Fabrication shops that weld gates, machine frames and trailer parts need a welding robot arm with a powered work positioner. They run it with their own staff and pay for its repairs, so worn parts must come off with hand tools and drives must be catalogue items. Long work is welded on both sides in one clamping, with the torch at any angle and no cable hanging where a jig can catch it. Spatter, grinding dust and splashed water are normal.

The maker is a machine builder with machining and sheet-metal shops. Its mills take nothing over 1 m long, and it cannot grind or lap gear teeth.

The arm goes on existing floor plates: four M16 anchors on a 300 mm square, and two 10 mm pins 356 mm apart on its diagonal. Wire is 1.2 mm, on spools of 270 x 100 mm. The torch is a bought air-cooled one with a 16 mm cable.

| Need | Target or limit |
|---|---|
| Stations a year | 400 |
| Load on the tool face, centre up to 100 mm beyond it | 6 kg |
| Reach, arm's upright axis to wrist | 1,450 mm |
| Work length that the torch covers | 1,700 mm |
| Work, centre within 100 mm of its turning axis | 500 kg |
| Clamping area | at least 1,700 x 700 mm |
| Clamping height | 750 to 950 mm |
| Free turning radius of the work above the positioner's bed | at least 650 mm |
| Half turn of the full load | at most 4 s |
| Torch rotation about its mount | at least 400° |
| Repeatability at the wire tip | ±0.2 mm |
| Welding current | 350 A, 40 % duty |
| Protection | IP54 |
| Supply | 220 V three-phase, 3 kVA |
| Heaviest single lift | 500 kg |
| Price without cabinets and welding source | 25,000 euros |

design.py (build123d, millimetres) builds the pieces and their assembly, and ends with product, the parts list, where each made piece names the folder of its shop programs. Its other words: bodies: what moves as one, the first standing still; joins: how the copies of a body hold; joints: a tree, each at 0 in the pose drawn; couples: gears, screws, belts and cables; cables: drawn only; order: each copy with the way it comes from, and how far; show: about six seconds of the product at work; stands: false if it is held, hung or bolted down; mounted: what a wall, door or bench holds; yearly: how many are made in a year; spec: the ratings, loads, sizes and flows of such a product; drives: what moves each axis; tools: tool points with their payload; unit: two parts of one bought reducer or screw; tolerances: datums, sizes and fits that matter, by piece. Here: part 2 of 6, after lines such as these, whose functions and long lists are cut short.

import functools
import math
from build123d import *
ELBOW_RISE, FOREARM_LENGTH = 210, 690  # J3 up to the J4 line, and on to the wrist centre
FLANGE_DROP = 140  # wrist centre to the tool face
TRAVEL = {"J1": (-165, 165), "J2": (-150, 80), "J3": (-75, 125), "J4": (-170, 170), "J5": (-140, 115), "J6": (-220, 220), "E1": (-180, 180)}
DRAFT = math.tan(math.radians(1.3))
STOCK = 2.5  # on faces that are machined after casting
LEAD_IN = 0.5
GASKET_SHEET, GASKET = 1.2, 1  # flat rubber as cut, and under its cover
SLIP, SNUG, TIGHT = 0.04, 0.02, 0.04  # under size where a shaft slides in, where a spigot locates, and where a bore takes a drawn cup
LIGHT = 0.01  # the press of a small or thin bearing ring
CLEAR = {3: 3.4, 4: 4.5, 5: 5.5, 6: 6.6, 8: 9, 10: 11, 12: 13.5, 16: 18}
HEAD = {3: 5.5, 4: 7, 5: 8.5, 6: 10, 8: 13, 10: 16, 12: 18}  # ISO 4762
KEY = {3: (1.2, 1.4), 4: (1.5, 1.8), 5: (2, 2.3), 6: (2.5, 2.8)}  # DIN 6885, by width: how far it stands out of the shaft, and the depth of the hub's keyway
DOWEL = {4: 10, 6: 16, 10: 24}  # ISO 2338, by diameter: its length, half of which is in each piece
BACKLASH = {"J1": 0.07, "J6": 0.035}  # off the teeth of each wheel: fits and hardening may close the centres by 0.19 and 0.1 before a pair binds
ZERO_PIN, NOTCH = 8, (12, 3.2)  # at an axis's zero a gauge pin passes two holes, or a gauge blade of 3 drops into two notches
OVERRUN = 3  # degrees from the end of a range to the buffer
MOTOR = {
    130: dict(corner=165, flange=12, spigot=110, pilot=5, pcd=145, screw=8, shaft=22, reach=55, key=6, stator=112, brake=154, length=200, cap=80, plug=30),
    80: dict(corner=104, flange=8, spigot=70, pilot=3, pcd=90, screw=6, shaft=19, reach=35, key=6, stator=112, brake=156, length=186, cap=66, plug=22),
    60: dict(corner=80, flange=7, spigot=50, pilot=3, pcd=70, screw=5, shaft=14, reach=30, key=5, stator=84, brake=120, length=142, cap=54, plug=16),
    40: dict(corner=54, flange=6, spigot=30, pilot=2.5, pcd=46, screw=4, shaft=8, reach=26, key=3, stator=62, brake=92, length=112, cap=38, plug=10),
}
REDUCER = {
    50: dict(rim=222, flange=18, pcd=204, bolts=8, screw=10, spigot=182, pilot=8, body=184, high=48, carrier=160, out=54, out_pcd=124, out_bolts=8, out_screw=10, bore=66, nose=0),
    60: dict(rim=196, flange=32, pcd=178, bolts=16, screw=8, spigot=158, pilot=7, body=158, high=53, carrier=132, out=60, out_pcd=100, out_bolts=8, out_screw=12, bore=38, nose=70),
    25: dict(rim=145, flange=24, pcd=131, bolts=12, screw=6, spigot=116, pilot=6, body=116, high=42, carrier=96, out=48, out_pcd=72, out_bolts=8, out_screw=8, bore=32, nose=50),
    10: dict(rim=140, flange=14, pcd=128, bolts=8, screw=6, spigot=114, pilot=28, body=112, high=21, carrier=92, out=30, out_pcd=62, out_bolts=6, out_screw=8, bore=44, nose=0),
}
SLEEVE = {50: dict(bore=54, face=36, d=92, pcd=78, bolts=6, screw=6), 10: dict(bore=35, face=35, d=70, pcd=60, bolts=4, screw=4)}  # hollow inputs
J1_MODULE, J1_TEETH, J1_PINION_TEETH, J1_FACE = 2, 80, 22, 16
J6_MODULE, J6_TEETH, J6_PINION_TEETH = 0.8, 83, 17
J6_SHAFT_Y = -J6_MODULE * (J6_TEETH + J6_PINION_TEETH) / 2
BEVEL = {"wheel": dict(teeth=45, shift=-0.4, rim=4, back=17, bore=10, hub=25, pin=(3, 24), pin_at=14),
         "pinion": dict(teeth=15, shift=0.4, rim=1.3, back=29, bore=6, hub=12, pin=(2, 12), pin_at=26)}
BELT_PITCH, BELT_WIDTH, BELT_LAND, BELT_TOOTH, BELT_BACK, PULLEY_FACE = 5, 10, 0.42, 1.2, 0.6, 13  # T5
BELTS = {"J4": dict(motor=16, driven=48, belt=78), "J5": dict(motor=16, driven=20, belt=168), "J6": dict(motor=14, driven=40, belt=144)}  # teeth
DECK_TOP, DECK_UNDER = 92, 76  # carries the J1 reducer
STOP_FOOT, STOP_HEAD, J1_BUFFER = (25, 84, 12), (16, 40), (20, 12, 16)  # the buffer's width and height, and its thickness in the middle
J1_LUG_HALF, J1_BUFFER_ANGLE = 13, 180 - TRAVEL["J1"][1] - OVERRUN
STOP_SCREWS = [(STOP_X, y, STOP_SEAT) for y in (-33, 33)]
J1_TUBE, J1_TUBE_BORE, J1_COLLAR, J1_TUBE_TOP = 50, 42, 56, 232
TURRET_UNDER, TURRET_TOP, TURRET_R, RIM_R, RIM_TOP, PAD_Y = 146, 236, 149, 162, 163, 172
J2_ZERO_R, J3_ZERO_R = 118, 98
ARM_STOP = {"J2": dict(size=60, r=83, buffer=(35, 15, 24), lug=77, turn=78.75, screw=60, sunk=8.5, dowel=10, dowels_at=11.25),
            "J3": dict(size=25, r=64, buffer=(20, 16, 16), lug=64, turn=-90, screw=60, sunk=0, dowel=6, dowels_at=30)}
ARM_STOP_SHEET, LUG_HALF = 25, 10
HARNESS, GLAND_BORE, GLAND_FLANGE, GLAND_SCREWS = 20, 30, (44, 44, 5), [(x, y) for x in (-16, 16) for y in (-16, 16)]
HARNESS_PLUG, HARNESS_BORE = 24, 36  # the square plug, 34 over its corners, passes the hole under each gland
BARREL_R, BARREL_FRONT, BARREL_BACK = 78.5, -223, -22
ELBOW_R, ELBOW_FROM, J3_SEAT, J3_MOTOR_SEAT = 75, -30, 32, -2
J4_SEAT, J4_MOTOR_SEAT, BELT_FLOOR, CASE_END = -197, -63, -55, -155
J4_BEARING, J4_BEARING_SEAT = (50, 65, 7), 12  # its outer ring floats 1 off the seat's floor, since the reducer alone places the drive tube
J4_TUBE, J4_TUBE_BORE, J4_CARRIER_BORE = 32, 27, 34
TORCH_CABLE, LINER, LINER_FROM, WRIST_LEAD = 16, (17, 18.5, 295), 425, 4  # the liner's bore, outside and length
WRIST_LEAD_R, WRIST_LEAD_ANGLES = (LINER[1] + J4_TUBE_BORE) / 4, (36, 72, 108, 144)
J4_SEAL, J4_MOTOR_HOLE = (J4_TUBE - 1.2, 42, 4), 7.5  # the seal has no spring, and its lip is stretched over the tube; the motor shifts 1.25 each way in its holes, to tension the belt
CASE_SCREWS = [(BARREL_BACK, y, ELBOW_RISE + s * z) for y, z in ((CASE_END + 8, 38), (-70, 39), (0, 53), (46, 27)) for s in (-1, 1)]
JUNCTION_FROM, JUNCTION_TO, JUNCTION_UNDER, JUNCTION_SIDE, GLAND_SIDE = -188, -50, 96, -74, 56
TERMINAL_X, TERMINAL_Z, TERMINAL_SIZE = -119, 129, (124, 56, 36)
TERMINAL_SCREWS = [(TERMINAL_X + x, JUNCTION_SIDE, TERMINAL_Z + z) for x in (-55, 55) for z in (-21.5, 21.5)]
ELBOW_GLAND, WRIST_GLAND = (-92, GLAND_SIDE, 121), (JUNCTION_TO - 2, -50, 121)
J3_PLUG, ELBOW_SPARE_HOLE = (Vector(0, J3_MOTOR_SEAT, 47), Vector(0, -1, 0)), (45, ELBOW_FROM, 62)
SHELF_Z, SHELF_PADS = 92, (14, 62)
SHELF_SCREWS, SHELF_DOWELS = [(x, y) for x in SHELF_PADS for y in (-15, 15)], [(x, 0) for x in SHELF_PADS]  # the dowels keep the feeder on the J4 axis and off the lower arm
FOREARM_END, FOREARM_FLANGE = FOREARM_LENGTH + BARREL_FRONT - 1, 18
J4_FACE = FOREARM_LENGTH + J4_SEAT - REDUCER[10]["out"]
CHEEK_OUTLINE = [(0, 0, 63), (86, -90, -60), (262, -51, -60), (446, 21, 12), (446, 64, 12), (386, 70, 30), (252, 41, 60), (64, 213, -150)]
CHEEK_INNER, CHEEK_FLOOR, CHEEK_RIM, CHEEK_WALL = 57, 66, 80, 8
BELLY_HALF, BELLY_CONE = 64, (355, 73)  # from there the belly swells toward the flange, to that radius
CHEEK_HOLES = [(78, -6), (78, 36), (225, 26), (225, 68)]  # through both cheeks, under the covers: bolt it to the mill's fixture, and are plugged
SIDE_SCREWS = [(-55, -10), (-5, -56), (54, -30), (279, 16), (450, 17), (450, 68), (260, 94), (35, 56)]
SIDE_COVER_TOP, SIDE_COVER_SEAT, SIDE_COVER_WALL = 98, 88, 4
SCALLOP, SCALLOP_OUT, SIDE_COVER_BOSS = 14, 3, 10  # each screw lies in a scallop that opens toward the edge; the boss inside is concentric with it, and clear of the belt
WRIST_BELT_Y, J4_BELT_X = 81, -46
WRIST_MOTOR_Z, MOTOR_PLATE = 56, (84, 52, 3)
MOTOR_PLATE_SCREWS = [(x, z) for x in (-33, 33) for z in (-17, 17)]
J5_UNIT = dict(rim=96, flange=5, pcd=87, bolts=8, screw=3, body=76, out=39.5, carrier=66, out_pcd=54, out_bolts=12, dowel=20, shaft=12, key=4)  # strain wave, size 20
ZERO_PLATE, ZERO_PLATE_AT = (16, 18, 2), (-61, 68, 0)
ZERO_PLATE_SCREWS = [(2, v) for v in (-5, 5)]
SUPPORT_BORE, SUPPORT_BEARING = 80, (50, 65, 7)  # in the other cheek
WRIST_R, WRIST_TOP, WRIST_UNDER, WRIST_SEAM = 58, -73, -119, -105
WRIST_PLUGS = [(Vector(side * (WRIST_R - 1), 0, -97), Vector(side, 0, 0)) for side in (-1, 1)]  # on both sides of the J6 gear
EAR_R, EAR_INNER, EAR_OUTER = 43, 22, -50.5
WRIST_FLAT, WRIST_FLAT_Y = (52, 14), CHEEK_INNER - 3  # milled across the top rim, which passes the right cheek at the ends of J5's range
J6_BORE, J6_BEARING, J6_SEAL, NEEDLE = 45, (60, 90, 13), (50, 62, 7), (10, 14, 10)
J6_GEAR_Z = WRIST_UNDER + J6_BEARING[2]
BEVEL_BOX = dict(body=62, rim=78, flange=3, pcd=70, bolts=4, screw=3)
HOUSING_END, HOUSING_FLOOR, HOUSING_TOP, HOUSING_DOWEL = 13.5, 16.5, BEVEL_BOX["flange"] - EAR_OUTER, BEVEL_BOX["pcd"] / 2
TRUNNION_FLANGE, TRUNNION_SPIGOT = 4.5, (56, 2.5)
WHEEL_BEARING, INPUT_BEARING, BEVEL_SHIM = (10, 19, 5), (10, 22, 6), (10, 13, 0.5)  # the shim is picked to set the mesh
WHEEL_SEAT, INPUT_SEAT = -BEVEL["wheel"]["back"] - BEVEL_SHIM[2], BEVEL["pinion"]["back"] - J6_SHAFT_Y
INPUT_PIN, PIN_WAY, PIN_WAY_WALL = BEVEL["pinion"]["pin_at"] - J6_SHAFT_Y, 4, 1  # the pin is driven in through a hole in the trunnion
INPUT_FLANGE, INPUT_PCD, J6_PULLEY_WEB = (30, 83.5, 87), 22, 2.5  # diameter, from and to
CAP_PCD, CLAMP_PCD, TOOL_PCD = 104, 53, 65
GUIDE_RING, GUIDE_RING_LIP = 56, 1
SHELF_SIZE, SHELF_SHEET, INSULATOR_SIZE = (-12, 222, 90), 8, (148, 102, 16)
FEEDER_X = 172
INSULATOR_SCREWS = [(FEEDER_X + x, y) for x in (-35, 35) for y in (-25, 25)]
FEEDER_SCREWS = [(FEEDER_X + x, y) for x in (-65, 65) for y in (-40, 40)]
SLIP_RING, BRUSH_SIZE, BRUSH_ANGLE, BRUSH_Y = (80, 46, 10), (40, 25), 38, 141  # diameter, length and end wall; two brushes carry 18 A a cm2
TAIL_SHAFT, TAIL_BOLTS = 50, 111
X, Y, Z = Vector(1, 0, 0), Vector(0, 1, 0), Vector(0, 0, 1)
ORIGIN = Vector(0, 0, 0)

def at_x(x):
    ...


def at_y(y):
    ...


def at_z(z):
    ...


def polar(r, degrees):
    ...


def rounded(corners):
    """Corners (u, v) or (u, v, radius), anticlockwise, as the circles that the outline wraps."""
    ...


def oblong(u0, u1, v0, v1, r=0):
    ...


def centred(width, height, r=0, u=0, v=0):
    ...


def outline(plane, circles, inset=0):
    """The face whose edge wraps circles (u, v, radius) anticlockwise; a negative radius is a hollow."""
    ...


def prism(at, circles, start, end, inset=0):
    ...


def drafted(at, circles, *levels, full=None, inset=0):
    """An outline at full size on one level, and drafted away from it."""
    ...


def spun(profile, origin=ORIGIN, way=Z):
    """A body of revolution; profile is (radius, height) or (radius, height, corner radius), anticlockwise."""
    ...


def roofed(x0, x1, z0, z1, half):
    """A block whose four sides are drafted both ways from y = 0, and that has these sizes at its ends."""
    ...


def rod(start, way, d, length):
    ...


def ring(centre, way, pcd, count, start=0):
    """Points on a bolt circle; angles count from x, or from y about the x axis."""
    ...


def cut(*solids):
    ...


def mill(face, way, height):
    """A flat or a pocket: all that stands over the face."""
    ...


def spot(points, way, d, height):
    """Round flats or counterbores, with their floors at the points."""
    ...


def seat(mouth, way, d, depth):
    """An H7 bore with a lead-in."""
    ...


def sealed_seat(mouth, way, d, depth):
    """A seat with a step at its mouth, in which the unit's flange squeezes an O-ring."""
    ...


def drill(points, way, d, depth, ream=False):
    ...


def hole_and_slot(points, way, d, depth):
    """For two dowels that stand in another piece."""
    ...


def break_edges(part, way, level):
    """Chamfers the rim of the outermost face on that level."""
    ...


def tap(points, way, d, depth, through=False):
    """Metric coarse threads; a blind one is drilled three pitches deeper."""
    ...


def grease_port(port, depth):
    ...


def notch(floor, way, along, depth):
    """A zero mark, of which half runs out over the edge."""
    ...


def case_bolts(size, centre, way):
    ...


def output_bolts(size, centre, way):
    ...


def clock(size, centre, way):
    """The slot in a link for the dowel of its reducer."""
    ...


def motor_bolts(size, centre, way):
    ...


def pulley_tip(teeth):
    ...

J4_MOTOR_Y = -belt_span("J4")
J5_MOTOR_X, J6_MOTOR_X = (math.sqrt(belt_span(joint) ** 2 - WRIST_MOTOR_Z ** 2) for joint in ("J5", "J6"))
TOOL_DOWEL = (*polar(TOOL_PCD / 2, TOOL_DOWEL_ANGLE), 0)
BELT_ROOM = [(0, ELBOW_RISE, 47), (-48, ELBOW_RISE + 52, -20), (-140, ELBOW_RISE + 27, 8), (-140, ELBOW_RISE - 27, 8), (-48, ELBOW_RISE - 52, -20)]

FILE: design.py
@functools.cache
def elbow_body():
    front, back = BARREL_FRONT - STOCK, BARREL_BACK + STOCK
    with BuildPart() as elbow:
        add(spun([(0, front - 3), (BARREL_R, front - 3), (BARREL_R, back + 2, 18), (0, back + 2)], (0, 0, ELBOW_RISE), X) & roofed(front, back, 0, 400, BARREL_R + 1))
        for x in (-122, -50):  # pads for accessories
            add(drafted(at_y, oblong(x - 22, x + 22, ELBOW_RISE + 50, ELBOW_RISE + 87, 4), -26, 26, full=0))
        add(drafted(at_y, oblong(J4_MOTOR_SEAT - 5, back + 3, ELBOW_RISE - 49, ELBOW_RISE + 49, 8), CASE_END, 0, full=0))  # belt case
        add(drafted(at_y, oblong(JUNCTION_FROM, JUNCTION_TO, JUNCTION_UNDER, 186, 6), JUNCTION_SIDE - STOCK, GLAND_SIDE + STOCK, full=0))
        web = [(0, 0, ELBOW_R + 1), (ELBOW_R - 5, 77, 6), (-42, 93, -10), (-60, 140, 6), (-186, 140, 6), (-128, 70, 24)]
        add(drafted(at_y, web, ELBOW_FROM, J3_SEAT + STOCK, full=0))
        brace = drafted(at_y, rounded([(-162, 104, 5), (-142, 60, 20), (-52, -26, 6), (-52, 104, 5)]), 0, -70)
        add(brace & prism(at_x, rounded([(-68, 110), (ELBOW_FROM + 2, -30), (0, -30), (0, 110)]), -200, 0))
        cut(drafted(at_y, [(0, 0, 58)], -80, J3_MOTOR_SEAT - STOCK))
        for x in SHELF_PADS:
            add(drafted(at_y, oblong(x - 12, x + 12, 70, SHELF_Z + STOCK, 4), -26, 26, full=0))
        add(drafted(at_y, oblong(-22, 22, -J3_ZERO_R - 10, -66, 4), -2, 18, full=0))  # zero block
    return elbow.part


@functools.cache
def elbow_cores():
    """The barrel with the belt room, and the junction room under it"""
    front, back = BARREL_FRONT - STOCK, BARREL_BACK + STOCK
    with BuildPart() as barrel:
        add(spun([(0, front - 43), (64, front - 40), (67, front - 3), (67, J4_SEAT - STOCK), (54, J4_SEAT - STOCK), (54, J4_SEAT + 22), (70, J4_SEAT + 30, 5),
                  (70, -74, 8), (27, -74), (27, BELT_FLOOR + 5), (0, BELT_FLOOR + 5)], (0, 0, ELBOW_RISE), X))
        add(prism(at_x, BELT_ROOM, BELT_FLOOR, back + 6))
        add(drafted(at_y, oblong(back + 4, back + 40, ELBOW_RISE - 54, ELBOW_RISE + 54, 6), CASE_END + 2, 52, full=0))
    with BuildPart() as junction:
        add(prism(at_y, oblong(JUNCTION_FROM + 10, JUNCTION_TO - 10, JUNCTION_UNDER + 9, 170, 6), JUNCTION_SIDE + 10, GLAND_SIDE - 8))
        add(prism(at_y, rounded([(-160, 112, 6), (-138, 62, 12), (-86, 18, 8), (-62, 68, 8), (-62, 112, 6)]), -20, 22))
        cut(rod((BARREL_FRONT, 0, ELBOW_RISE), X, 2 * BARREL_R - 2, 200))
        add(prism(at_y, centred(98, 38, 8, TERMINAL_X, TERMINAL_Z - 2), JUNCTION_SIDE - STOCK, JUNCTION_SIDE + 14))
        add(drafted(at_y, centred(104, 44, 10, TERMINAL_X, TERMINAL_Z - 2), JUNCTION_SIDE - STOCK, JUNCTION_SIDE - 50))
    return barrel.part, junction.part


@functools.cache
def elbow_casting():
    with BuildPart() as elbow:
        add(elbow_body())
        for core in elbow_cores():
            cut(core)
    return elbow.part


def make_elbow():
    j3, j4, motor = REDUCER[25], REDUCER[10], MOTOR[80]
    def line(x, y=0):
        return Vector(x, y, ELBOW_RISE)
    with BuildPart() as elbow:
        add(elbow_casting())
        spot([(0, J3_SEAT, 0)], Y, 2 * ELBOW_R + 4, STOCK + 1)
        sealed_seat((0, J3_SEAT, 0), Y, j3["spigot"], j3["pilot"] + 1)
        tap(case_bolts(25, (0, J3_SEAT, 0), Y), Y, j3["screw"], 14)
        spot([ELBOW_GLAND], Y, 62, STOCK + 1)
        seat(ELBOW_GLAND, Y, HARNESS_BORE, 9)
        tap([Vector(ELBOW_GLAND) + Vector(x, 0, z) for x, z in GLAND_SCREWS], Y, 4, 9, through=True)
        spot([(0, J3_MOTOR_SEAT, 0)], -Y, motor["corner"] + 4, STOCK + 1)
        sealed_seat((0, J3_MOTOR_SEAT, 0), -Y, motor["spigot"], J3_SEAT - J3_MOTOR_SEAT - j3["pilot"])
        tap(motor_bolts(80, (0, J3_MOTOR_SEAT, 0), Y), -Y, motor["screw"], 14)
        mill(outline(at_y(JUNCTION_SIDE), oblong(JUNCTION_FROM - 8, JUNCTION_TO + 8, JUNCTION_UNDER - 8, TERMINAL_Z + 30, 10.5)), -Y, STOCK + 1)
        mill(outline(at_y(J4_MOTOR_Y + 32), oblong(J4_MOTOR_SEAT - 22, J4_MOTOR_SEAT, ELBOW_RISE - 62, ELBOW_RISE + 62, 10.5)), -Y, J4_MOTOR_Y + 33 - CASE_END)
        mill(outline(at_y(28), oblong(-10, 86, SHELF_Z, SHELF_Z + 22, 10.5)), -Y, 56)
        tap(TERMINAL_SCREWS, -Y, 4, 8)
        drill([(0, -3, -J3_ZERO_R)], -Y, ZERO_PIN, 22, ream=True)
        drill([(x, -2, -J3_ZERO_R) for x in (-14, 14)], -Y, 4, 21)
        tap([ELBOW_SPARE_HOLE], -Y, 6, 10)
        spot([line(BARREL_FRONT)], -X, 2 * BARREL_R + 4, STOCK + 4)
        notch(line(BARREL_FRONT + 4) + Z * (BARREL_R + 2), -X, Z, 4)
        spot([line(J4_SEAT)], -X, j4["rim"] + 2, J4_SEAT - BARREL_FRONT)
        seat(line(J4_SEAT), -X, j4["spigot"], j4["pilot"] + 1)
        tap(case_bolts(10, line(J4_SEAT), X), -X, j4["screw"], 14)
        mill(outline(at_x(BARREL_BACK), oblong(CASE_END - 5, BARREL_R, ELBOW_RISE - 74, ELBOW_RISE + 74)), X, STOCK + 4)
        seat(line(BELT_FLOOR), X, J4_BEARING[1], J4_BEARING_SEAT)
        spot([line(-75)], X, 60, 10)
        spot([line(J4_MOTOR_SEAT - 1, J4_MOTOR_Y)], X, MOTOR[60]["spigot"] + 4, 10)
        drill(motor_bolts(60, line(BELT_FLOOR, J4_MOTOR_Y), X), X, J4_MOTOR_HOLE, BELT_FLOOR - J4_MOTOR_SEAT)
        tap(CASE_SCREWS, X, 4, 9)
        spot([WRIST_GLAND], X, 46, 3)
        seat(WRIST_GLAND, X, GLAND_BORE, 9)
        grease_port(J3_PLUG, J3_SEAT - J3_MOTOR_SEAT - j3["pilot"])
        tap([(x, y, SHELF_Z) for x, y in SHELF_SCREWS], Z, 8, 16)
        drill([(x, y, SHELF_Z) for x, y in SHELF_DOWELS], Z, 6, DOWEL[6] / 2 + 1, ream=True)
        mill(outline(at_z(ELBOW_RISE + 85), oblong(-150, -24, -32, 32)), Z, 6.5)
        tap([(x, y, ELBOW_RISE + 85) for x in (-122, -50) for y in (-14, 14)], Z, 6, 8)
    return elbow.part


def cheek_pocket(start, end):
    """The belt room of a cheek, less the bosses of the cover screws."""
    return drafted(at_y, CHEEK_OUTLINE, start, end, inset=CHEEK_WALL).cut(*(drafted(at_y, [(x, z, 8)], end, start) for x, z in SIDE_SCREWS))


@functools.cache
def forearm_body():
    belly = [(70, 8, 30), (205, -623, -600), (432, -48, 8), (448, 60, 10), (386, 69, 30), (252, 40, 58)]
    rim = CHEEK_RIM + STOCK
    with BuildPart() as forearm:
        add(drafted(at_y, CHEEK_OUTLINE, -rim, rim, full=0, inset=-DRAFT * rim))
        add(drafted(at_y, belly, -BELLY_HALF, BELLY_HALF, full=0))
        start, r = BELLY_CONE
        add(spun([(0, start), (BELLY_HALF - 1, start), (r, 430), (0, 430)], ORIGIN, X) & drafted(at_y, belly, -CHEEK_RIM, CHEEK_RIM, full=0, inset=0.5))
        add(spun([(0, 423), (BARREL_R, 426, 3), (BARREL_R, FOREARM_END + 6), (0, FOREARM_END + 6)], ORIGIN, X) & roofed(400, FOREARM_END + STOCK, -100, 100, BARREL_R + 1))
        for side in (-1, 1):
            cut(cheek_pocket(side * (rim + 1), side * (CHEEK_FLOOR + STOCK)))
    return forearm.part


@functools.cache
def forearm_core():
    """The room between the cheeks: open below, and roofed by the bridge over the wrist motors."""
    room = rounded([(-100, -105, 8), (422, -105, 8), (422, 74, 10), (384, 92, 20), (250, 93, 40), (203, 82, 4), (203, 44, 3), (195, 44, 3), (195, 135, 8), (-100, 135, 8)])
    with BuildPart() as core:
        add(drafted(at_y, room, -CHEEK_INNER, CHEEK_INNER, full=0))
        add(rod((415, 0, 0), X, 88, FOREARM_END - FOREARM_FLANGE - 415))
        cut(spun([(0, 41), (48, 41), (50, 46), (59, 47, 2), (60, CHEEK_INNER + 1), (0, CHEEK_INNER + 1)], ORIGIN, Y))  # boss of the J5 reducer
    return core.part


@functools.cache
def forearm_casting():
    with BuildPart() as forearm:
        add(forearm_body())
        cut(forearm_core())
    return forearm.part


def unit_bolts(unit, y):
    return ring((0, y, 0), Y, unit["pcd"], unit["bolts"], 180 / unit["bolts"])

def make_forearm():
    with BuildPart() as forearm:
        add(forearm_casting())
        for side, motor_x in ((1, J5_MOTOR_X), (-1, J6_MOTOR_X)):
            way, floor = Y * side, side * CHEEK_FLOOR
            drill([(x, floor + side * STOCK, z) for x, z in CHEEK_HOLES], way, 8, CHEEK_FLOOR + STOCK - CHEEK_INNER + 4)
            mill(outline(at_y(side * CHEEK_RIM), oblong(-70, FOREARM_END, -70, 108)), way, STOCK + 1)
            spot([(0, floor, 0)], way, J5_UNIT["rim"] + 2, CHEEK_RIM - CHEEK_FLOOR)
            mill(outline(at_y(floor), centred(MOTOR_PLATE[0] + 8, MOTOR_PLATE[1] + 2, 6.5, motor_x, WRIST_MOTOR_Z)), way, CHEEK_RIM - CHEEK_FLOOR)
            mill(outline(at_y(side * (CHEEK_INNER - 1)), centred(50, 44, 6.5, motor_x, WRIST_MOTOR_Z)), way, CHEEK_FLOOR - CHEEK_INNER + 1)
            seat((0, floor, 0), way, J5_UNIT["body"] if side > 0 else SUPPORT_BORE, 26 if side > 0 else 10)
            tap(unit_bolts(J5_UNIT, floor), way, J5_UNIT["screw"], 8 if side > 0 else 9, through=side < 0)
            tap([(motor_x + x, floor, WRIST_MOTOR_Z + z) for x, z in MOTOR_PLATE_SCREWS], way, 4, 9, through=True)
            tap([(x, side * CHEEK_RIM, z) for x, z in SIDE_SCREWS], way, 4, 10)
        mill(outline(at_y(CHEEK_INNER - 1), oblong(ZERO_PLATE_AT[0] - 15, ZERO_PLATE_AT[0], -26, 26, 6.5)), Y, CHEEK_RIM - CHEEK_INNER + 1)
        in_boss, in_wall = (Vector(ZERO_PLATE_AT) + Vector(0, u, v) for u, v in ZERO_PLATE_SCREWS)
        tap([in_boss], -X, 3, 5.5)
        tap([in_wall], -X, 3, 7, through=True)
        spot([(FOREARM_END, 0, 0)], X, 2 * BARREL_R + 4, STOCK + 4)
        notch((FOREARM_END - 4, 0, BARREL_R + 2), X, Z, 4)
        seat((FOREARM_END, 0, 0), X, REDUCER[10]["carrier"], FOREARM_END - J4_FACE)
        seat((J4_FACE, 0, 0), X, J4_TUBE, FOREARM_FLANGE)
        drill(output_bolts(10, (J4_FACE, 0, 0), X), X, CLEAR[8], FOREARM_FLANGE)
        clock(10, (J4_FACE, 0, 0), X)
    return forearm.part


def scallop_centres():
    edge, seats = outline(at_y(0), CHEEK_OUTLINE).outer_wire(), [Vector(x, 0, z) for x, z in SIDE_SCREWS]
    return [p + (edge.closest_points(p)[0] - p).normalized() * SCALLOP_OUT for p in seats]


@functools.cache
def side_cover_moulding(side):
    """The outside and the core. side is 1 for the cover over the J5 belt, and -1 for its mirror image over the J6 belt."""
    joint, outward = CHEEK_RIM + GASKET - STOCK, Axis((0, 0, 0), Y * side)
    with BuildPart() as outside:
        add(drafted(at_y, CHEEK_OUTLINE, side * joint, side * SIDE_COVER_TOP))
        fillet(outside.faces().sort_by(outward)[-1].edges(), 8)
    with BuildPart() as core:
        add(drafted(at_y, CHEEK_OUTLINE, side * joint, side * (SIDE_COVER_TOP - SIDE_COVER_WALL), inset=5))
        fillet(core.faces().sort_by(outward)[-1].edges(), 4)
        cut(*(drafted(at_y, [(p.X, p.Z, SIDE_COVER_BOSS)], side * SIDE_COVER_TOP, side * (joint - 1)) for p in scallop_centres()))
        add(drafted(at_y, CHEEK_OUTLINE, side * joint, side * (joint - 20), inset=2))
    return outside.part, core.part


@functools.cache
def side_cover_casting(side):
    with BuildPart() as cover:
        add(side_cover_moulding(side)[0])
        cut(side_cover_moulding(side)[1])
    return cover.part


def side_cover(side):
    joint = side * (CHEEK_RIM + GASKET)
    with BuildPart() as cover:
        add(side_cover_casting(side))
        mill(outline(at_y(joint), oblong(-70, FOREARM_END, -70, 108)), Y * -side, STOCK + 1)
        drill([(x, joint, z) for x, z in SIDE_SCREWS], Y * -side, CLEAR[4], SIDE_COVER_SEAT - CHEEK_RIM)
        spot([p + Y * side * SIDE_COVER_SEAT for p in scallop_centres()], Y * side, SCALLOP, SIDE_COVER_TOP - SIDE_COVER_SEAT + 1)
    return cover.part


def make_right_side_cover():
    return side_cover(1)


def make_left_side_cover():
    return side_cover(-1)


@functools.cache
def wrist_casting():
    low = WRIST_UNDER - STOCK
    ear = [(0, 0, EAR_R), (-EAR_R + 3, WRIST_TOP - 12, 5), (EAR_R - 3, WRIST_TOP - 12, 5)]
    plan = [(0, 0, WRIST_R + 0.5), (-38, -47, 9), (38, -47, 9)]  # squared under the left ear, which then draws from the sand
    with BuildPart() as wrist:
        add(drafted(at_z, plan, low, WRIST_SEAM))
        add(drafted(at_z, plan, WRIST_SEAM, WRIST_TOP, full=low, inset=0.6))
        for y0, y1 in ((EAR_INNER - 2, J5_UNIT["out"] + 4), (EAR_OUTER - 2 * STOCK, 1 - EAR_INNER)):
            add(prism(at_y, ear, y0, y1) & drafted(at_z, oblong(-60, 60, y0, y1, 5), WRIST_TOP - 5, EAR_R + 2) & drafted(at_z, plan, low, EAR_R + 2, inset=1))
    return wrist.part


def make_wrist():
    out, shaft = J5_UNIT["out"], Vector(0, J6_SHAFT_Y, 0)
    with BuildPart() as wrist:
        add(wrist_casting())
        mill(outline(at_z(WRIST_UNDER), centred(124, 124)), -Z, STOCK + 1)
        seat((0, 0, WRIST_UNDER), -Z, J6_BEARING[1], J6_BEARING[2])
        spot([(0, 0, J6_GEAR_Z + 15)], -Z, 74, 15)
        spot([shaft + Z * (J6_GEAR_Z + 15)], -Z, 22, 15 + J6_BEARING[2])
        seat((0, 0, J6_GEAR_Z + 15), -Z, J6_SEAL[1], J6_SEAL[2] + GUIDE_RING_LIP)
        spot([(0, 0, WRIST_TOP + 1)], -Z, GUIDE_RING, WRIST_TOP + 1 - J6_GEAR_Z - 15 - J6_SEAL[2])
        drill([shaft + Z * (J6_GEAR_Z + 15)], -Z, NEEDLE[1] - 3, -J6_GEAR_Z - 15 - 25)
        seat(shaft + Z * (J6_GEAR_Z + 15), -Z, NEEDLE[1] - TIGHT, NEEDLE[2])
        tap(ring((0, 0, WRIST_UNDER), Z, CAP_PCD, 6), -Z, 4, 10)
        spot([(0, out, 0)], Y, 2 * 64, 5)
        seat((0, out, 0), Y, 30, out - EAR_INNER + 3)
        drill(ring((0, out, 0), Y, J5_UNIT["out_pcd"], J5_UNIT["out_bolts"]), Y, CLEAR[3], out - EAR_INNER + 3)
        drill([(J5_UNIT["dowel"], out, 0)], Y, 4, DOWEL[4] / 2, ream=True)
        mill(outline(at_y(WRIST_FLAT_Y), centred(*WRIST_FLAT, 6.5, 0, WRIST_TOP)), Y, WRIST_R - WRIST_FLAT_Y)
        notch((0, WRIST_FLAT_Y - 4, WRIST_TOP), Y, Z, 4)
        spot([(0, EAR_OUTER, 0)], -Y, 2 * EAR_R + 4, 2 * STOCK + 1)
        seat((0, EAR_OUTER, 0), -Y, BEVEL_BOX["body"], -EAR_OUTER - EAR_INNER + 2)
        spot([(0, EAR_INNER + 2, 0)], -Y, BEVEL_BOX["body"] - 1, 4)
        tap(unit_bolts(BEVEL_BOX, EAR_OUTER), -Y, BEVEL_BOX["screw"], 10)
        drill([(HOUSING_DOWEL, EAR_OUTER, 0)], -Y, 4, DOWEL[4] - BEVEL_BOX["flange"], ream=True)
        for port in WRIST_PLUGS:
            grease_port(port, 22)
    return wrist.part


# ================================================================ turned pieces and gears
# Profiles are (radius, height), anticlockwise.
J1_TUBE_LENGTH = J1_TUBE_TOP - DECK_TOP
J1_TUBE_PROFILE = [(J1_TUBE_BORE / 2, -4), (J1_TUBE_BORE / 2 + 1, -5), (J1_COLLAR / 2 - 0.5, -5), (J1_COLLAR / 2 - SLIP / 2, -4.5), (J1_COLLAR / 2 - SLIP / 2, 0), (J1_TUBE / 2, 0),
                   (J1_TUBE / 2, J1_TUBE_LENGTH - 3), (J1_TUBE / 2 - 1, J1_TUBE_LENGTH), (J1_TUBE_BORE / 2 + 1, J1_TUBE_LENGTH), (J1_TUBE_BORE / 2, J1_TUBE_LENGTH - 1)]
J1_TUBE_GROOVE = (47.6, 4, 6)  # root, from and to: its O-ring shuts the grease room in the carrier's bore
J1_GEAR_Z = TURRET_UNDER + SLEEVE[50]["face"]
J1_GEAR_PROFILE = [(30, 0), (SLEEVE[50]["d"] / 2, 0), (SLEEVE[50]["d"] / 2, -1.5), (SLEEVE[50]["d"] / 2 + 0.5, -2), (J1_MODULE * (J1_TEETH + 2) / 2, -2),
                   (J1_MODULE * (J1_TEETH + 2) / 2, J1_FACE - 2), (30, J1_FACE - 2)]
SHAFT_SHOULDER, J1_PINION_LENGTH, J1_PINION_FACE = 7, 49, 19
J1_PINION_PROFILE = [(MOTOR[130]["shaft"] / 2, 0), (J1_MODULE * (J1_PINION_TEETH + 2) / 2, 0), (J1_MODULE * (J1_PINION_TEETH + 2) / 2, J1_PINION_FACE), (18, J1_PINION_FACE),
                     (18, J1_PINION_LENGTH - 1), (17, J1_PINION_LENGTH), (MOTOR[130]["shaft"] / 2 + 0.5, J1_PINION_LENGTH), (MOTOR[130]["shaft"] / 2, J1_PINION_LENGTH - 0.5)]
DRIVE_TUBE_X, DRIVE_TUBE_LENGTH, DRIVE_TUBE_PCD = J4_SEAT + SLEEVE[10]["face"], 110, 42.5
DRIVE_TUBE_PILOT, DRIVE_TUBE_FLANGE = 3, 76  # its recess centres it on the reducer's input
DRIVE_TUBE_PROFILE = [(SLEEVE[10]["bore"] / 2, 0), (SLEEVE[10]["d"] / 2, 0), (SLEEVE[10]["d"] / 2, LEAD_IN - DRIVE_TUBE_PILOT), (SLEEVE[10]["d"] / 2 + LEAD_IN, -DRIVE_TUBE_PILOT),
                      (DRIVE_TUBE_FLANGE / 2, -DRIVE_TUBE_PILOT), (DRIVE_TUBE_FLANGE / 2, 6), (26, 6), (26, 96), (J4_BEARING[0] / 2, 96),
                      (J4_BEARING[0] / 2, DRIVE_TUBE_LENGTH - 0.5), (J4_BEARING[0] / 2 - 0.5, DRIVE_TUBE_LENGTH), (SLEEVE[10]["bore"] / 2, DRIVE_TUBE_LENGTH)]
SUPPORT_SHOULDER = SUPPORT_BEARING[1] / 2 - 3
SUPPORT_PROFILE = [(SUPPORT_SHOULDER, 3.5), (SUPPORT_BEARING[1] / 2, 3.5), (SUPPORT_BEARING[1] / 2, -3.5), (SUPPORT_BEARING[1] / 2 + 0.5, -4), (SUPPORT_BORE / 2 - 0.5, -4), (SUPPORT_BORE / 2 - SLIP / 2, -3.5),
                   (SUPPORT_BORE / 2 - SLIP / 2, 0), (J5_UNIT["rim"] / 2, 0), (J5_UNIT["rim"] / 2, J5_UNIT["flange"]), (SUPPORT_SHOULDER, J5_UNIT["flange"])]
HOUSING_R = (BEVEL_BOX["body"] - SNUG) / 2
HOUSING_PROFILE = [(0, HOUSING_END), (HOUSING_R - 1, HOUSING_END), (HOUSING_R, HOUSING_END + 1), (HOUSING_R, -EAR_OUTER), (BEVEL_BOX["rim"] / 2, -EAR_OUTER), (BEVEL_BOX["rim"] / 2, HOUSING_TOP), (0, HOUSING_TOP)]
HOUSING_GROOVE = (59.6, 25.5, 27.5)  # its O-ring shuts the grease room in the ear's bore
HOUSING_POCKET = [(-17.5, WHEEL_SEAT + 6.5, 6.5), (17.5, WHEEL_SEAT + 6.5, 6.5), (0, 0, 27)]
JOURNAL_R, JOURNAL_FROM, INPUT_END = (SUPPORT_BEARING[0] + LIGHT) / 2, CHEEK_FLOOR - 4, INPUT_SEAT + 2 * INPUT_BEARING[2]
SPIGOT_R, SPIGOT_END, INPUT_SEAT_R = (TRUNNION_SPIGOT[0] - SNUG) / 2, HOUSING_TOP - TRUNNION_SPIGOT[1] + 0.2, (INPUT_BEARING[1] - LIGHT) / 2
TRUNNION_FLOOR = INPUT_PIN - PIN_WAY / 2 - PIN_WAY_WALL
TRUNNION_PROFILE = [(23, SPIGOT_END), (SPIGOT_R - LEAD_IN, SPIGOT_END), (SPIGOT_R, SPIGOT_END + LEAD_IN), (SPIGOT_R, HOUSING_TOP), (BEVEL_BOX["rim"] / 2, HOUSING_TOP), (BEVEL_BOX["rim"] / 2, HOUSING_TOP + TRUNNION_FLANGE),
                    (JOURNAL_R + 2, HOUSING_TOP + TRUNNION_FLANGE), (JOURNAL_R + 2, JOURNAL_FROM), (JOURNAL_R, JOURNAL_FROM), (JOURNAL_R, JOURNAL_FROM + 7), (JOURNAL_R - LEAD_IN, JOURNAL_FROM + 7.5),
                    (14, JOURNAL_FROM + 7.5), (14, INPUT_END + 1.5), (9.5, INPUT_END + 1.5), (9.5, INPUT_END), (INPUT_SEAT_R, INPUT_END),
                    (INPUT_SEAT_R, TRUNNION_FLOOR + LEAD_IN), (INPUT_SEAT_R + LEAD_IN, TRUNNION_FLOOR), (17, TRUNNION_FLOOR), (17, 59), (23, 59)]
INPUT_NOSE, INPUT_R, INPUT_FLANGE_R = (BEVEL["pinion"]["bore"] - SNUG) / 2, INPUT_BEARING[0] / 2, (INPUT_FLANGE[0] - SLIP) / 2
INPUT_SHAFT_PROFILE = [(0, 57.5), (INPUT_NOSE - LEAD_IN, 57.5), (INPUT_NOSE, 58), (INPUT_NOSE, INPUT_SEAT + 0.2), (INPUT_R - 0.3, INPUT_SEAT + 0.2), (INPUT_R, INPUT_SEAT + 0.5), (INPUT_R, INPUT_END), (6.5, INPUT_END),
                       (6.5, INPUT_FLANGE[1]), (INPUT_FLANGE_R, INPUT_FLANGE[1]), (INPUT_FLANGE_R, INPUT_FLANGE[2] - 0.3), (INPUT_FLANGE_R - 0.3, INPUT_FLANGE[2]), (0, INPUT_FLANGE[2])]
J6_PULLEY_R, J6_PULLEY_FROM, J6_PULLEY_TO = pulley_tip(BELTS["J6"]["driven"]), WRIST_BELT_Y - PULLEY_FACE / 2, INPUT_FLANGE[2] + J6_PULLEY_WEB
J6_PULLEY_PROFILE = [(26, J6_PULLEY_FROM), (J6_PULLEY_R, J6_PULLEY_FROM), (J6_PULLEY_R, J6_PULLEY_TO), (7, J6_PULLEY_TO), (7, INPUT_FLANGE[2]), (INPUT_FLANGE[0] / 2, INPUT_FLANGE[2]),
                     (INPUT_FLANGE[0] / 2, INPUT_FLANGE[2] - 1.5), (26, INPUT_FLANGE[2] - 1.5)]
BELT_GROOVE = (3, 1.8)  # width and depth: plunged round, for want of a T5 hob
J6_FACE, J6_COLLAR, J6_PINION_TOP = 10, 1, 98  # the plain collar under the teeth shuts the bearing's bore
J6_SPIGOT, J6_SPIGOT_R, J6_GROOVE = 8, (J6_BEARING[0] - 0.01) / 2, (57.6, -5, -3)  # its O-ring shuts the lowest point of the grease room
J6_GEAR_PROFILE = [(J6_BORE / 2, -J6_SPIGOT), (J6_SPIGOT_R - LEAD_IN, -J6_SPIGOT), (J6_SPIGOT_R, LEAD_IN - J6_SPIGOT), (J6_SPIGOT_R, 0), (32, 0), (32, J6_COLLAR), (J6_MODULE * (J6_TEETH + 2) / 2, J6_COLLAR),
                   (J6_MODULE * (J6_TEETH + 2) / 2, J6_COLLAR + J6_FACE), (J6_SEAL[0] / 2, J6_COLLAR + J6_FACE), (J6_SEAL[0] / 2, 27), (J6_SEAL[0] / 2 - 0.8, 29), (J6_BORE / 2, 29)]
GUIDE_RING_PROFILE = [(J6_SEAL[0] / 2 + 0.6, 0), (J6_SEAL[1] / 2 - 0.2, 0), (J6_SEAL[1] / 2 - 0.2, GUIDE_RING_LIP), (GUIDE_RING / 2 - 0.15, GUIDE_RING_LIP), (GUIDE_RING / 2 - 0.15, 11.5),
                      (J6_BORE / 2 + 2, 11.5), (J6_BORE / 2, 9.5), (J6_BORE / 2, 7.7), (J6_SEAL[0] / 2 + 0.6, 7.7)]
J6_PINION_PROFILE = [(0, 0), (J6_MODULE * (J6_PINION_TEETH + 2) / 2, 0), (J6_MODULE * (J6_PINION_TEETH + 2) / 2, J6_FACE + 1), (NEEDLE[0] / 2 - 0.01, J6_FACE + 1),
                     (NEEDLE[0] / 2 - 0.01, J6_PINION_TOP - 0.5), (NEEDLE[0] / 2 - 0.5, J6_PINION_TOP), (0, J6_PINION_TOP)]
CAP_THICK, FLANGE_SEAT = 7, FLANGE_DROP + WRIST_UNDER
FLANGE_SPIGOT = FLANGE_SEAT + J6_BEARING[2] - J6_SPIGOT - 0.6  # it ends short of the gear's, so that the screws clamp the narrowest ring
TOOL_FLANGE_PROFILE = [(J6_BORE / 2, 0), (37.5, 0), (38, 0.5), (38, 5), (43, 6), (44, 7), (44, 13), (34, 13), (34, FLANGE_SEAT), (J6_BEARING[0] / 2 - SLIP / 2, FLANGE_SEAT),
                       (J6_BEARING[0] / 2 - SLIP / 2, FLANGE_SPIGOT - 0.5), (J6_BEARING[0] / 2 - 0.5, FLANGE_SPIGOT), (J6_BORE / 2, FLANGE_SPIGOT)]
BEARING_CAP_PROFILE = [(34.3, 0), (WRIST_R - 1, 0), (WRIST_R, 1), (WRIST_R, CAP_THICK - GASKET), (44.5, CAP_THICK - GASKET), (44.5, CAP_THICK), (39, CAP_THICK), (39, CAP_THICK - 1), (34.3, CAP_THICK - 1)]
SPINDLE_FLANGE, SPINDLE_LENGTH = 16, 180
SPINDLE_PROFILE = [(0, -SPINDLE_LENGTH), (TAIL_SHAFT / 2 - 1, -SPINDLE_LENGTH), (TAIL_SHAFT / 2 - 0.01, 1 - SPINDLE_LENGTH), (TAIL_SHAFT / 2 - 0.01, -78), (29, -74), (29, -SPINDLE_FLANGE - 3), (32, -SPINDLE_FLANGE),
                   (63, -SPINDLE_FLANGE), (63, 0), (REDUCER[60]["nose"] / 2, 0), (REDUCER[60]["nose"] / 2, 5), (REDUCER[60]["nose"] / 2 - 1, 6), (0, 6)]
SLIP_RING_PROFILE = [(CLEAR[12] / 2, -SLIP_RING[2]), (SLIP_RING[0] / 2, -SLIP_RING[2]), (SLIP_RING[0] / 2, SLIP_RING[1] - SLIP_RING[2] - 2), (SLIP_RING[0] / 2 - 2, SLIP_RING[1] - SLIP_RING[2]),
                     (TAIL_SHAFT / 2 + LEAD_IN, SLIP_RING[1] - SLIP_RING[2]), (TAIL_SHAFT / 2, SLIP_RING[1] - SLIP_RING[2] - LEAD_IN), (TAIL_SHAFT / 2, 0), (CLEAR[12] / 2, 0)]


def tooth_gap(module, teeth, backlash, shift=0):
    """An involute gap of 20 degrees, on +x."""
    r, pressure = module * teeth / 2, math.radians(20)
    base, root, tip = r * math.cos(pressure), r - (1.25 - shift) * module, r + (1.25 + shift) * module
    half = (module * (math.pi / 2 - 2 * shift * math.tan(pressure)) + backlash) / (2 * r)
    def involute(radius):
        angle = math.acos(min(base / radius, 1))
        return math.tan(angle) - angle
    def flank(radius, side):
        return Vector(*polar(radius, side * math.degrees(half - involute(r) + involute(radius))))
    start = max(base, root)
    edges = [Edge.make_spline([flank(start + (tip - start) * (k / 5) ** 1.5, side) for k in range(6)]) for side in (-1, 1)]
    edges += [Edge.make_line(flank(radius, -1), flank(radius, 1)) for radius in (root, tip)]
    edges += [Edge.make_line(flank(root, side), flank(start, side)) for side in (-1, 1) if start > root]
    return Wire(edges)


def all_round(gap, teeth):
    """The gaps of a wheel that has a tooth on +x."""
    return [gap.rotate(Axis.Z, 360 * (k + 0.5) / teeth) for k in range(teeth)]


def tooth_gaps(module, teeth, backlash, low, high):
    """What the hob takes away."""
    return all_round(Solid.extrude(Face(Pos(0, 0, low) * tooth_gap(module, teeth, backlash)), Z * (high - low)), teeth)


def groove(sizes, d):
    """For an O-ring, in a spigot of that diameter."""
    root, low, high = sizes
    cut(spun(tube_profile(root, d + 2, low, high)))


def make_j1_guard_tube():
    with BuildPart() as tube:
        add(spun(J1_TUBE_PROFILE))
        groove(J1_TUBE_GROOVE, J1_TUBE)
    return tube.part


def make_j1_gear():
    with BuildPart() as gear:
        add(spun(J1_GEAR_PROFILE))
        cut(*tooth_gaps(J1_MODULE, J1_TEETH, BACKLASH["J1"], -2, J1_FACE))
        drill(ring((0, 0, J1_FACE - 2), Z, SLEEVE[50]["pcd"], SLEEVE[50]["bolts"]), Z, CLEAR[6], J1_FACE)
    return gear.part


def keyway(bore, key, low, high):
    cut(prism(at_z, oblong(0, bore / 2 + KEY[key][1], -key / 2, key / 2), low, high))


def make_j1_pinion():
    with BuildPart() as pinion:
        add(spun(J1_PINION_PROFILE))
        cut(*tooth_gaps(J1_MODULE, J1_PINION_TEETH, BACKLASH["J1"], 0, J1_PINION_FACE))
        keyway(MOTOR[130]["shaft"], MOTOR[130]["key"], 0, J1_PINION_LENGTH)
    return pinion.part


def make_j4_drive_tube():
    with BuildPart() as tube:
        add(spun(DRIVE_TUBE_PROFILE))
        drill(ring(ORIGIN, Z, SLEEVE[10]["pcd"], SLEEVE[10]["bolts"]), -Z, CLEAR[4], 6)
        tap(ring((0, 0, DRIVE_TUBE_LENGTH), Z, DRIVE_TUBE_PCD, 4), Z, 4, 9)
    return tube.part


J4_TUBE_FROM, J4_TUBE_LENGTH = FOREARM_END - FOREARM_FLANGE - 4, 233  # it stands 4 out of the flange, for its bush


def plain_tube(bore, d, length):
    with BuildPart() as tube:
        with BuildSketch():
            Circle(d / 2)
            Circle(bore / 2, mode=Mode.SUBTRACT)
        extrude(amount=length)
    return tube.part


def make_j4_guard_tube():
    """Ground under size, which leaves room for the retaining compound in the forearm's seat."""
    return plain_tube(J4_TUBE_BORE, J4_TUBE - SLIP, J4_TUBE_LENGTH)


def make_cable_liner():
    return plain_tube(*LINER)


def make_bearing_support():
    """The bearing's outer ring floats in its H7 bore, half a millimetre off the shoulder, since the J5 reducer alone places the wrist."""
    with BuildPart() as support:
        add(spun(SUPPORT_PROFILE))
        drill(ring((0, 0, J5_UNIT["flange"]), Z, J5_UNIT["pcd"], J5_UNIT["bolts"], 180 / J5_UNIT["bolts"]), Z, CLEAR[3], J5_UNIT["flange"])
    return support.part


def make_j6_guide_ring():
    """The torch cable bends over it, and not over the gear's hub; the seal shuts its lip in"""
    with BuildPart() as guide:
        add(spun(GUIDE_RING_PROFILE))
    return guide.part


def make_j6_gear():
    with BuildPart() as gear:
        add(spun(J6_GEAR_PROFILE))
        groove(J6_GROOVE, J6_BEARING[0])
        cut(*tooth_gaps(J6_MODULE, J6_TEETH, BACKLASH["J6"], J6_COLLAR, J6_COLLAR + J6_FACE))
        tap(ring((0, 0, -J6_SPIGOT), Z, CLAMP_PCD, 6, 30), -Z, 3, 8)
    return gear.part


def cross_hole(d, shaft, z, way):
    """For a spring pin, which fills it and leaves no play."""
    drill([Z * z + way * (shaft / 2 + 0.5)], way, d, shaft + 1)


def make_j6_pinion():
    wheel = BEVEL["wheel"]
    with BuildPart() as pinion:
        add(spun(J6_PINION_PROFILE))
        cut(*tooth_gaps(J6_MODULE, J6_PINION_TEETH, BACKLASH["J6"], 0, J6_FACE + 1))
        cross_hole(wheel["pin"][0], wheel["bore"], -J6_GEAR_Z - J6_COLLAR - wheel["pin_at"], X)
    return pinion.part


def bevel_screws(z):
    return ring((0, 0, z), Z, BEVEL_BOX["pcd"], BEVEL_BOX["bolts"], 45)


def housing_blank():
    with BuildPart() as blank:
        add(spun(HOUSING_PROFILE))
        groove(HOUSING_GROOVE, BEVEL_BOX["body"])
    return blank.part


def make_bevel_housing():
    """The pinion's shaft comes in from -y. Its bearing is seated through a hole in the top, which the ear covers; a dowel lines it up with the needle bearing."""
    (bore, d, width), level = WHEEL_BEARING, -J6_SHAFT_Y
    with BuildPart() as housing:
        add(housing_blank())
        seat((0, 0, HOUSING_TOP), Z, *TRUNNION_SPIGOT)
        mill(outline(at_z(HOUSING_FLOOR), HOUSING_POCKET), Z, HOUSING_TOP - TRUNNION_SPIGOT[1] - HOUSING_FLOOR)
        drill(bevel_screws(HOUSING_TOP), Z, CLEAR[BEVEL_BOX["screw"]], BEVEL_BOX["flange"])
        drill([(HOUSING_DOWEL, 0, HOUSING_TOP)], Z, 4, BEVEL_BOX["flange"], ream=True)
        spot([(0, 20, level)], Y, d + 1.5, HOUSING_R - 20)
        drill([(0, WHEEL_SEAT, level)], Y, d - 2, HOUSING_R + WHEEL_SEAT)
        seat((0, WHEEL_SEAT, level), Y, d - LIGHT, width)
    return housing.part


def make_trunnion():
    """The wrist's second journal. It shuts the bevel housing and carries the input shaft; the cheek bearing covers the way to the pinion's pin."""
    with BuildPart() as trunnion:
        add(spun(TRUNNION_PROFILE))
        drill(bevel_screws(HOUSING_TOP + TRUNNION_FLANGE), Z, CLEAR[BEVEL_BOX["screw"]], TRUNNION_FLANGE)
        for way in (Y, -Y):
            drill([Z * INPUT_PIN + way * JOURNAL_R], way, PIN_WAY, JOURNAL_R - INPUT_SEAT_R + 1)
    return trunnion.part


def make_j6_input_shaft():
    pinion = BEVEL["pinion"]
    with BuildPart() as shaft:
        add(spun(INPUT_SHAFT_PROFILE))
        cross_hole(pinion["pin"][0], pinion["bore"], INPUT_PIN, Y)
        tap(ring((0, 0, INPUT_FLANGE[2]), Z, INPUT_PCD, 4), Z, 3, INPUT_FLANGE[2] - INPUT_FLANGE[1], through=True)
    return shaft.part


def make_j6_pulley():
    """A bell that reaches back over the trunnion's nose, so that the belt pulls close to the two bearings."""
    with BuildPart() as bell:
        add(spun(J6_PULLEY_PROFILE))
        width, depth = BELT_GROOVE
        spot(ring((0, 0, INPUT_FLANGE[2]), Z, 2 * (J6_PULLEY_R - depth) + width, BELTS["J6"]["driven"]), -Z, width, INPUT_FLANGE[2] - J6_PULLEY_FROM)
        drill(ring((0, 0, J6_PULLEY_TO), Z, INPUT_PCD, 4), Z, CLEAR[3], J6_PULLEY_WEB)
    return bell.part


def make_tool_flange():
    with BuildPart() as flange:
        add(spun(TOOL_FLANGE_PROFILE))
        drill(ring(ORIGIN, Z, CLAMP_PCD, 6, 30), -Z, CLEAR[3], FLANGE_SEAT + 10)
        spot(ring((0, 0, 12), Z, CLAMP_PCD, 6, 30), -Z, 6, 12)
        tap(ring(ORIGIN, Z, TOOL_PCD, 6), -Z, 4, 8)
        drill([TOOL_DOWEL], -Z, 4, 6, ream=True)
        notch((-47.5, 0, 13), -Z, X, 8)
    return flange.part


def make_bearing_cap():
    """Its land clamps the bearing's outer ring, and its rim squeezes the gasket."""
    with BuildPart() as cap:
        add(spun(BEARING_CAP_PROFILE))
        drill(ring(ORIGIN, Z, CAP_PCD, 6), -Z, CLEAR[4], CAP_THICK)
        spot(ring((0, 0, 4), Z, CAP_PCD, 6), -Z, 8, 4)
        notch((0, 49, 1.5), -Z, Y, 1.5)
    return cap.part


def frame_bolts(centre, way):
    """The five holes of the reducer's ring that stand over the frame's end tube."""
    return output_bolts(60, centre, way)[:5]


def make_tail_spindle():
    with BuildPart() as spindle:
        add(spun(SPINDLE_PROFILE))
        tap(frame_bolts(ORIGIN, Z), Z, 12, SPINDLE_FLANGE, through=True)
        tap([(0, 0, -SPINDLE_LENGTH)], -Z, 12, 20)
    return spindle.part


def make_slip_ring():
    """The brushes run on it. Its screw presses its floor on the spindle's bare end, and the welding current passes there."""
    with BuildPart() as cup:
        add(spun(SLIP_RING_PROFILE))
    return cup.part


# ================================================================ milled and moulded pieces
def stop_bar():
    with BuildPart() as bar:
        with BuildSketch():
            Rectangle(*STOP_FOOT[:2])
        extrude(amount=STOP_HEAD[1])
    return bar.part


def make_stop_block():
    with BuildPart() as block:
        add(stop_bar())
        for side in (-1, 1):
            mill(outline(at_z(STOP_FOOT[2]), centred(48, 36, 10.5, 0, side * (STOP_HEAD[0] / 2 + 18))), Z, STOP_HEAD[1] - STOP_FOOT[2])
        drill([(0, y, STOP_FOOT[2]) for x, y, z in STOP_SCREWS], Z, CLEAR[10], STOP_FOOT[2])
    return block.part


def make_buffer():
    """Its face is cut at the angle at which the turret's lug meets it."""
    (width, height, thick), slope = J1_BUFFER, math.tan(math.radians(J1_BUFFER_ANGLE))
    with BuildPart() as buffer:
        with BuildSketch(Plane.XZ):
            Polygon((-width / 2, 0), (width / 2, 0), (width / 2, thick + slope * width / 2), (-width / 2, thick - slope * width / 2), align=None)
        extrude(amount=height / 2, both=True)
    return buffer.part


def arm_buffer(axis):
    width, height, thick = ARM_STOP[axis]["buffer"]
    with BuildPart() as buffer:
        with BuildSketch():
            Rectangle(width, height)
        extrude(amount=thick)
    return buffer.part


def make_j2_buffer():
    return arm_buffer("J2")


def make_j3_buffer():
    return arm_buffer("J3")


def stop_half(axis):
    """Half the angle between the faces of a stop's buffers, which are radial: what the range, the overrun and the lug leave."""
    low, high = TRAVEL[axis]
    return 180 - (high - low) / 2 - OVERRUN - LUG_HALF

def stop_ends(axis):
    """The seat of each buffer, the way that it faces, and the way of its width."""
    (width, height, thick), r = ARM_STOP[axis]["buffer"], ARM_STOP[axis]["r"]
    ways = [(Vector(*polar(1, side * (stop_half(axis) + 90))), Vector(*polar(1, side * stop_half(axis)))) for side in (-1, 1)]
    return [(out * (r + width / 2) - way * thick + Z * (ARM_STOP_SHEET - height / 2), way, out) for way, out in ways]


def stop_bolts(axis, z):
    """Those of the case's bolts that pass through the stop, clear of its ends."""
    stop, unit = ARM_STOP[axis], REDUCER[ARM_STOP[axis]["size"]]
    bolts = ring((0, 0, z), Z, unit["pcd"], unit["bolts"], 180 / unit["bolts"] - stop["turn"])
    return [p for p in bolts if all((at - p).dot(way) > unit["screw"] for at, way, out in stop_ends(axis))]


def stop_dowels(axis, z, turn=0):
    stop = ARM_STOP[axis]
    return [Vector(*polar(REDUCER[stop["size"]]["pcd"] / 2, turn + side * stop["dowels_at"]), z) for side in (-1, 1)]


def arm_stop_blank(axis):
    """An arc about the reducer's axis, with its middle on +x"""
    stop, half = ARM_STOP[axis], stop_half(axis)
    width, height, thick = stop["buffer"]
    with BuildPart() as blank:
        with BuildSketch():
            Circle(math.ceil(math.hypot(stop["r"] + width, thick)))
            Circle(REDUCER[stop["size"]]["body"] / 2 + 1, mode=Mode.SUBTRACT)
            with Locations((thick / math.sin(math.radians(half)), 0)):
                Polygon((0, 0), polar(300, -half), polar(300, half), align=None, mode=Mode.INTERSECT)
        extrude(amount=ARM_STOP_SHEET)
    return blank.part


def arm_stop(axis):
    sizes = ARM_STOP[axis]
    screw = REDUCER[sizes["size"]]["screw"]
    with BuildPart() as stop:
        add(arm_stop_blank(axis))
        drill(stop_bolts(axis, ARM_STOP_SHEET), Z, CLEAR[screw], ARM_STOP_SHEET)
        if sizes["sunk"]:
            spot(stop_bolts(axis, ARM_STOP_SHEET - sizes["sunk"]), Z, HEAD[screw] + 1, sizes["sunk"])
        hole_and_slot(stop_dowels(axis, 0), -Z, sizes["dowel"], DOWEL[sizes["dowel"]] / 2 + 1)
    return stop.part


def make_j2_stop():
    return arm_stop("J2")


def make_j3_stop():
    return arm_stop("J3")


def make_insulator():
    """Keeps the feeder, which is at welding voltage, off the arm; no screw reaches through it"""
    with BuildPart() as plate:
        with BuildSketch():
            Rectangle(*INSULATOR_SIZE[:2])
        extrude(amount=INSULATOR_SIZE[2])
        tap([(x - FEEDER_X, y, INSULATOR_SIZE[2]) for x, y in INSULATOR_SCREWS + FEEDER_SCREWS], Z, 6, INSULATOR_SIZE[2], through=True)
    return plate.part


BUSH_SKIRT, BUSH_HEIGHT, BUSH_D = 3, 9, 37
BUSH_STRETCH, BUSH_GRIP, BUSH_SLOT = 0.8, 0.3, 2.4  # under the size of the tube; under that of liner and leads; the way into each lead's hole


def tube_bush_core():
    """The hollow of the skirt, and a keyhole for each lead: its plug passes the middle, and the liner then locks it in."""
    with BuildPart() as core:
        with BuildSketch():
            Circle((LINER[1] - BUSH_GRIP) / 2)
            for angle in WRIST_LEAD_ANGLES:
                with PolarLocations(WRIST_LEAD_R, 1, angle):
                    Circle((WRIST_LEAD - BUSH_GRIP) / 2)
                    Rectangle(WRIST_LEAD, BUSH_SLOT, align=(Align.MAX, Align.CENTER))
        extrude(amount=BUSH_HEIGHT)
        add(rod(ORIGIN, Z, J4_TUBE - BUSH_STRETCH, BUSH_SKIRT))
    return core.part


def make_tube_bush():
    """Its skirt is stretched over the end of the J4 guard tube."""
    with BuildPart() as bush:
        add(spun([(0, 0), (BUSH_D / 2, 0), (BUSH_D / 2 - DRAFT * BUSH_HEIGHT, BUSH_HEIGHT, 1.5), (0, BUSH_HEIGHT)]))
        cut(tube_bush_core())
    return bush.part


TERMINAL_WALL, TERMINAL_BLOCK, ELBOW_BLOCK_SIZE = 3, (-7, 21.5), (82, 18, 34)
TERMINAL_BOSS, TERMINAL_BLEND = 4.2, 2.5  # at the rim: the radius of a screw boss, and of its blend into the walls
# The square plugs of the leads, 14.1 over their corners, pass these holes with the box off, and slit grommets shut them
LEAD_PLUG, TOP_HOLE, TOP_LEADS, TOP_LEVEL = 10, 16, (-41, 27), 23
BACK_HOLE, BACK_HOLE_AT, BACK_LEADS = 22, (-4, 20), (-5, 5)
ELBOW_BLOCK_HOLES = [(x, 0, 0) for x in (-28, 28)]
TERMINAL_CORNERS = [(x - TERMINAL_X, z - TERMINAL_Z) for x, y, z in TERMINAL_SCREWS]
TERMINAL_FLOOR = Plane((TERMINAL_BLOCK[0], TERMINAL_WALL - TERMINAL_SIZE[1] / 2 + DRAFT * TERMINAL_BLOCK[1], TERMINAL_BLOCK[1]), x_dir=X, z_dir=Y - Z * DRAFT)  # inside its lower wall


def terminal_box_core():
    """The room between the four screw bosses, with every inside corner rounded."""
    length, width, depth = TERMINAL_SIZE
    wall_x, wall_y, (boss_x, boss_y) = length / 2 - TERMINAL_WALL, width / 2 - TERMINAL_WALL, (v - TERMINAL_BOSS for v in TERMINAL_CORNERS[-1])
    corner = [(wall_x, boss_y, TERMINAL_BLEND), (boss_x, boss_y, TERMINAL_BOSS), (boss_x, wall_y, TERMINAL_BLEND)]
    end = [(x, -y, r) for x, y, r in corner[::-1]] + corner
    with BuildPart() as core:
        add(drafted(at_z, rounded(end + [(-x, -y, r) for x, y, r in end]), 0, depth - TERMINAL_WALL))
        fillet(core.faces().sort_by(Axis.Z)[-1].edges(), TERMINAL_WALL / 2)
        add([drafted(at_z, [(x, y, CLEAR[4] / 2 + DRAFT * (depth - 8))], 0, depth - 8) for x, y in TERMINAL_CORNERS])
    return core.part


def terminal_box_moulding():
    length, width, depth = TERMINAL_SIZE
    with BuildPart() as box:
        add(drafted(at_z, centred(length, width, 5), 0, depth))
        fillet(box.faces().sort_by(Axis.Z)[-1].edges(), 1)
        cut(terminal_box_core(), *(drafted(at_z, [(x, y, 3.9)], depth, depth - 8) for x, y in TERMINAL_CORNERS))
    return box.part


def make_terminal_box():
    """Open toward -z, with ways for the leads of J4 in its top, and for those of J3 in its back."""
    length, width, depth = TERMINAL_SIZE
    with BuildPart() as box:
        add(terminal_box_moulding())
        drill([(x, width / 2, TOP_LEVEL) for x in TOP_LEADS], Y, TOP_HOLE, TERMINAL_WALL + 1)
        drill([(length / 2, *BACK_HOLE_AT)], X, BACK_HOLE, TERMINAL_WALL + 1)
        drill([TERMINAL_FLOOR.from_local_coords((x, y, -TERMINAL_WALL)) for x, y, z in ELBOW_BLOCK_HOLES], -TERMINAL_FLOOR.z_dir, CLEAR[4], TERMINAL_WALL + 1)
    return box.part


# ================================================================ sheet and plate
def plate(circles, thickness, holes=(), slots=(), plane=Plane.XY):
    """A blank on a plane: its outline, round holes (u, v, d) and slots (u, v, length, width, angle)."""
    with BuildSketch() as blank:
        add(outline(Plane.XY, circles))
        for u, v, d in holes:
            with Locations((u, v)):
                Circle(d / 2, mode=Mode.SUBTRACT)
        for u, v, length, width, angle in slots:
            with Locations((u, v)):
                SlotOverall(length, width, rotation=angle, mode=Mode.SUBTRACT)
    extrude(plane.from_local_coords(blank.face()), amount=thickness, dir=plane.z_dir)


def break_both_rims(part, thickness):
    break_edges(part, -Z, 0)
    break_edges(part, Z, thickness)


def fold(plane, start, end, angle, thickness, radius):
    """Bends the edge from start to end, with the sheet on its right, up off the plane. Gives the plane of the flange: x along the edge, y away from it."""
    a, b = plane.from_local_coords(start), plane.from_local_coords(end)
    along, up = (b - a).normalized(), plane.z_dir
    axis = Axis(a + up * (thickness + radius), along)
    add(Solid.revolve(Face(Wire.make_polygon([a, b, b + up * thickness, a + up * thickness])), angle, axis))
    turned = up.rotate(Axis(ORIGIN, along), angle)
    return Plane(axis.position - turned * (thickness + radius), x_dir=along, z_dir=turned)
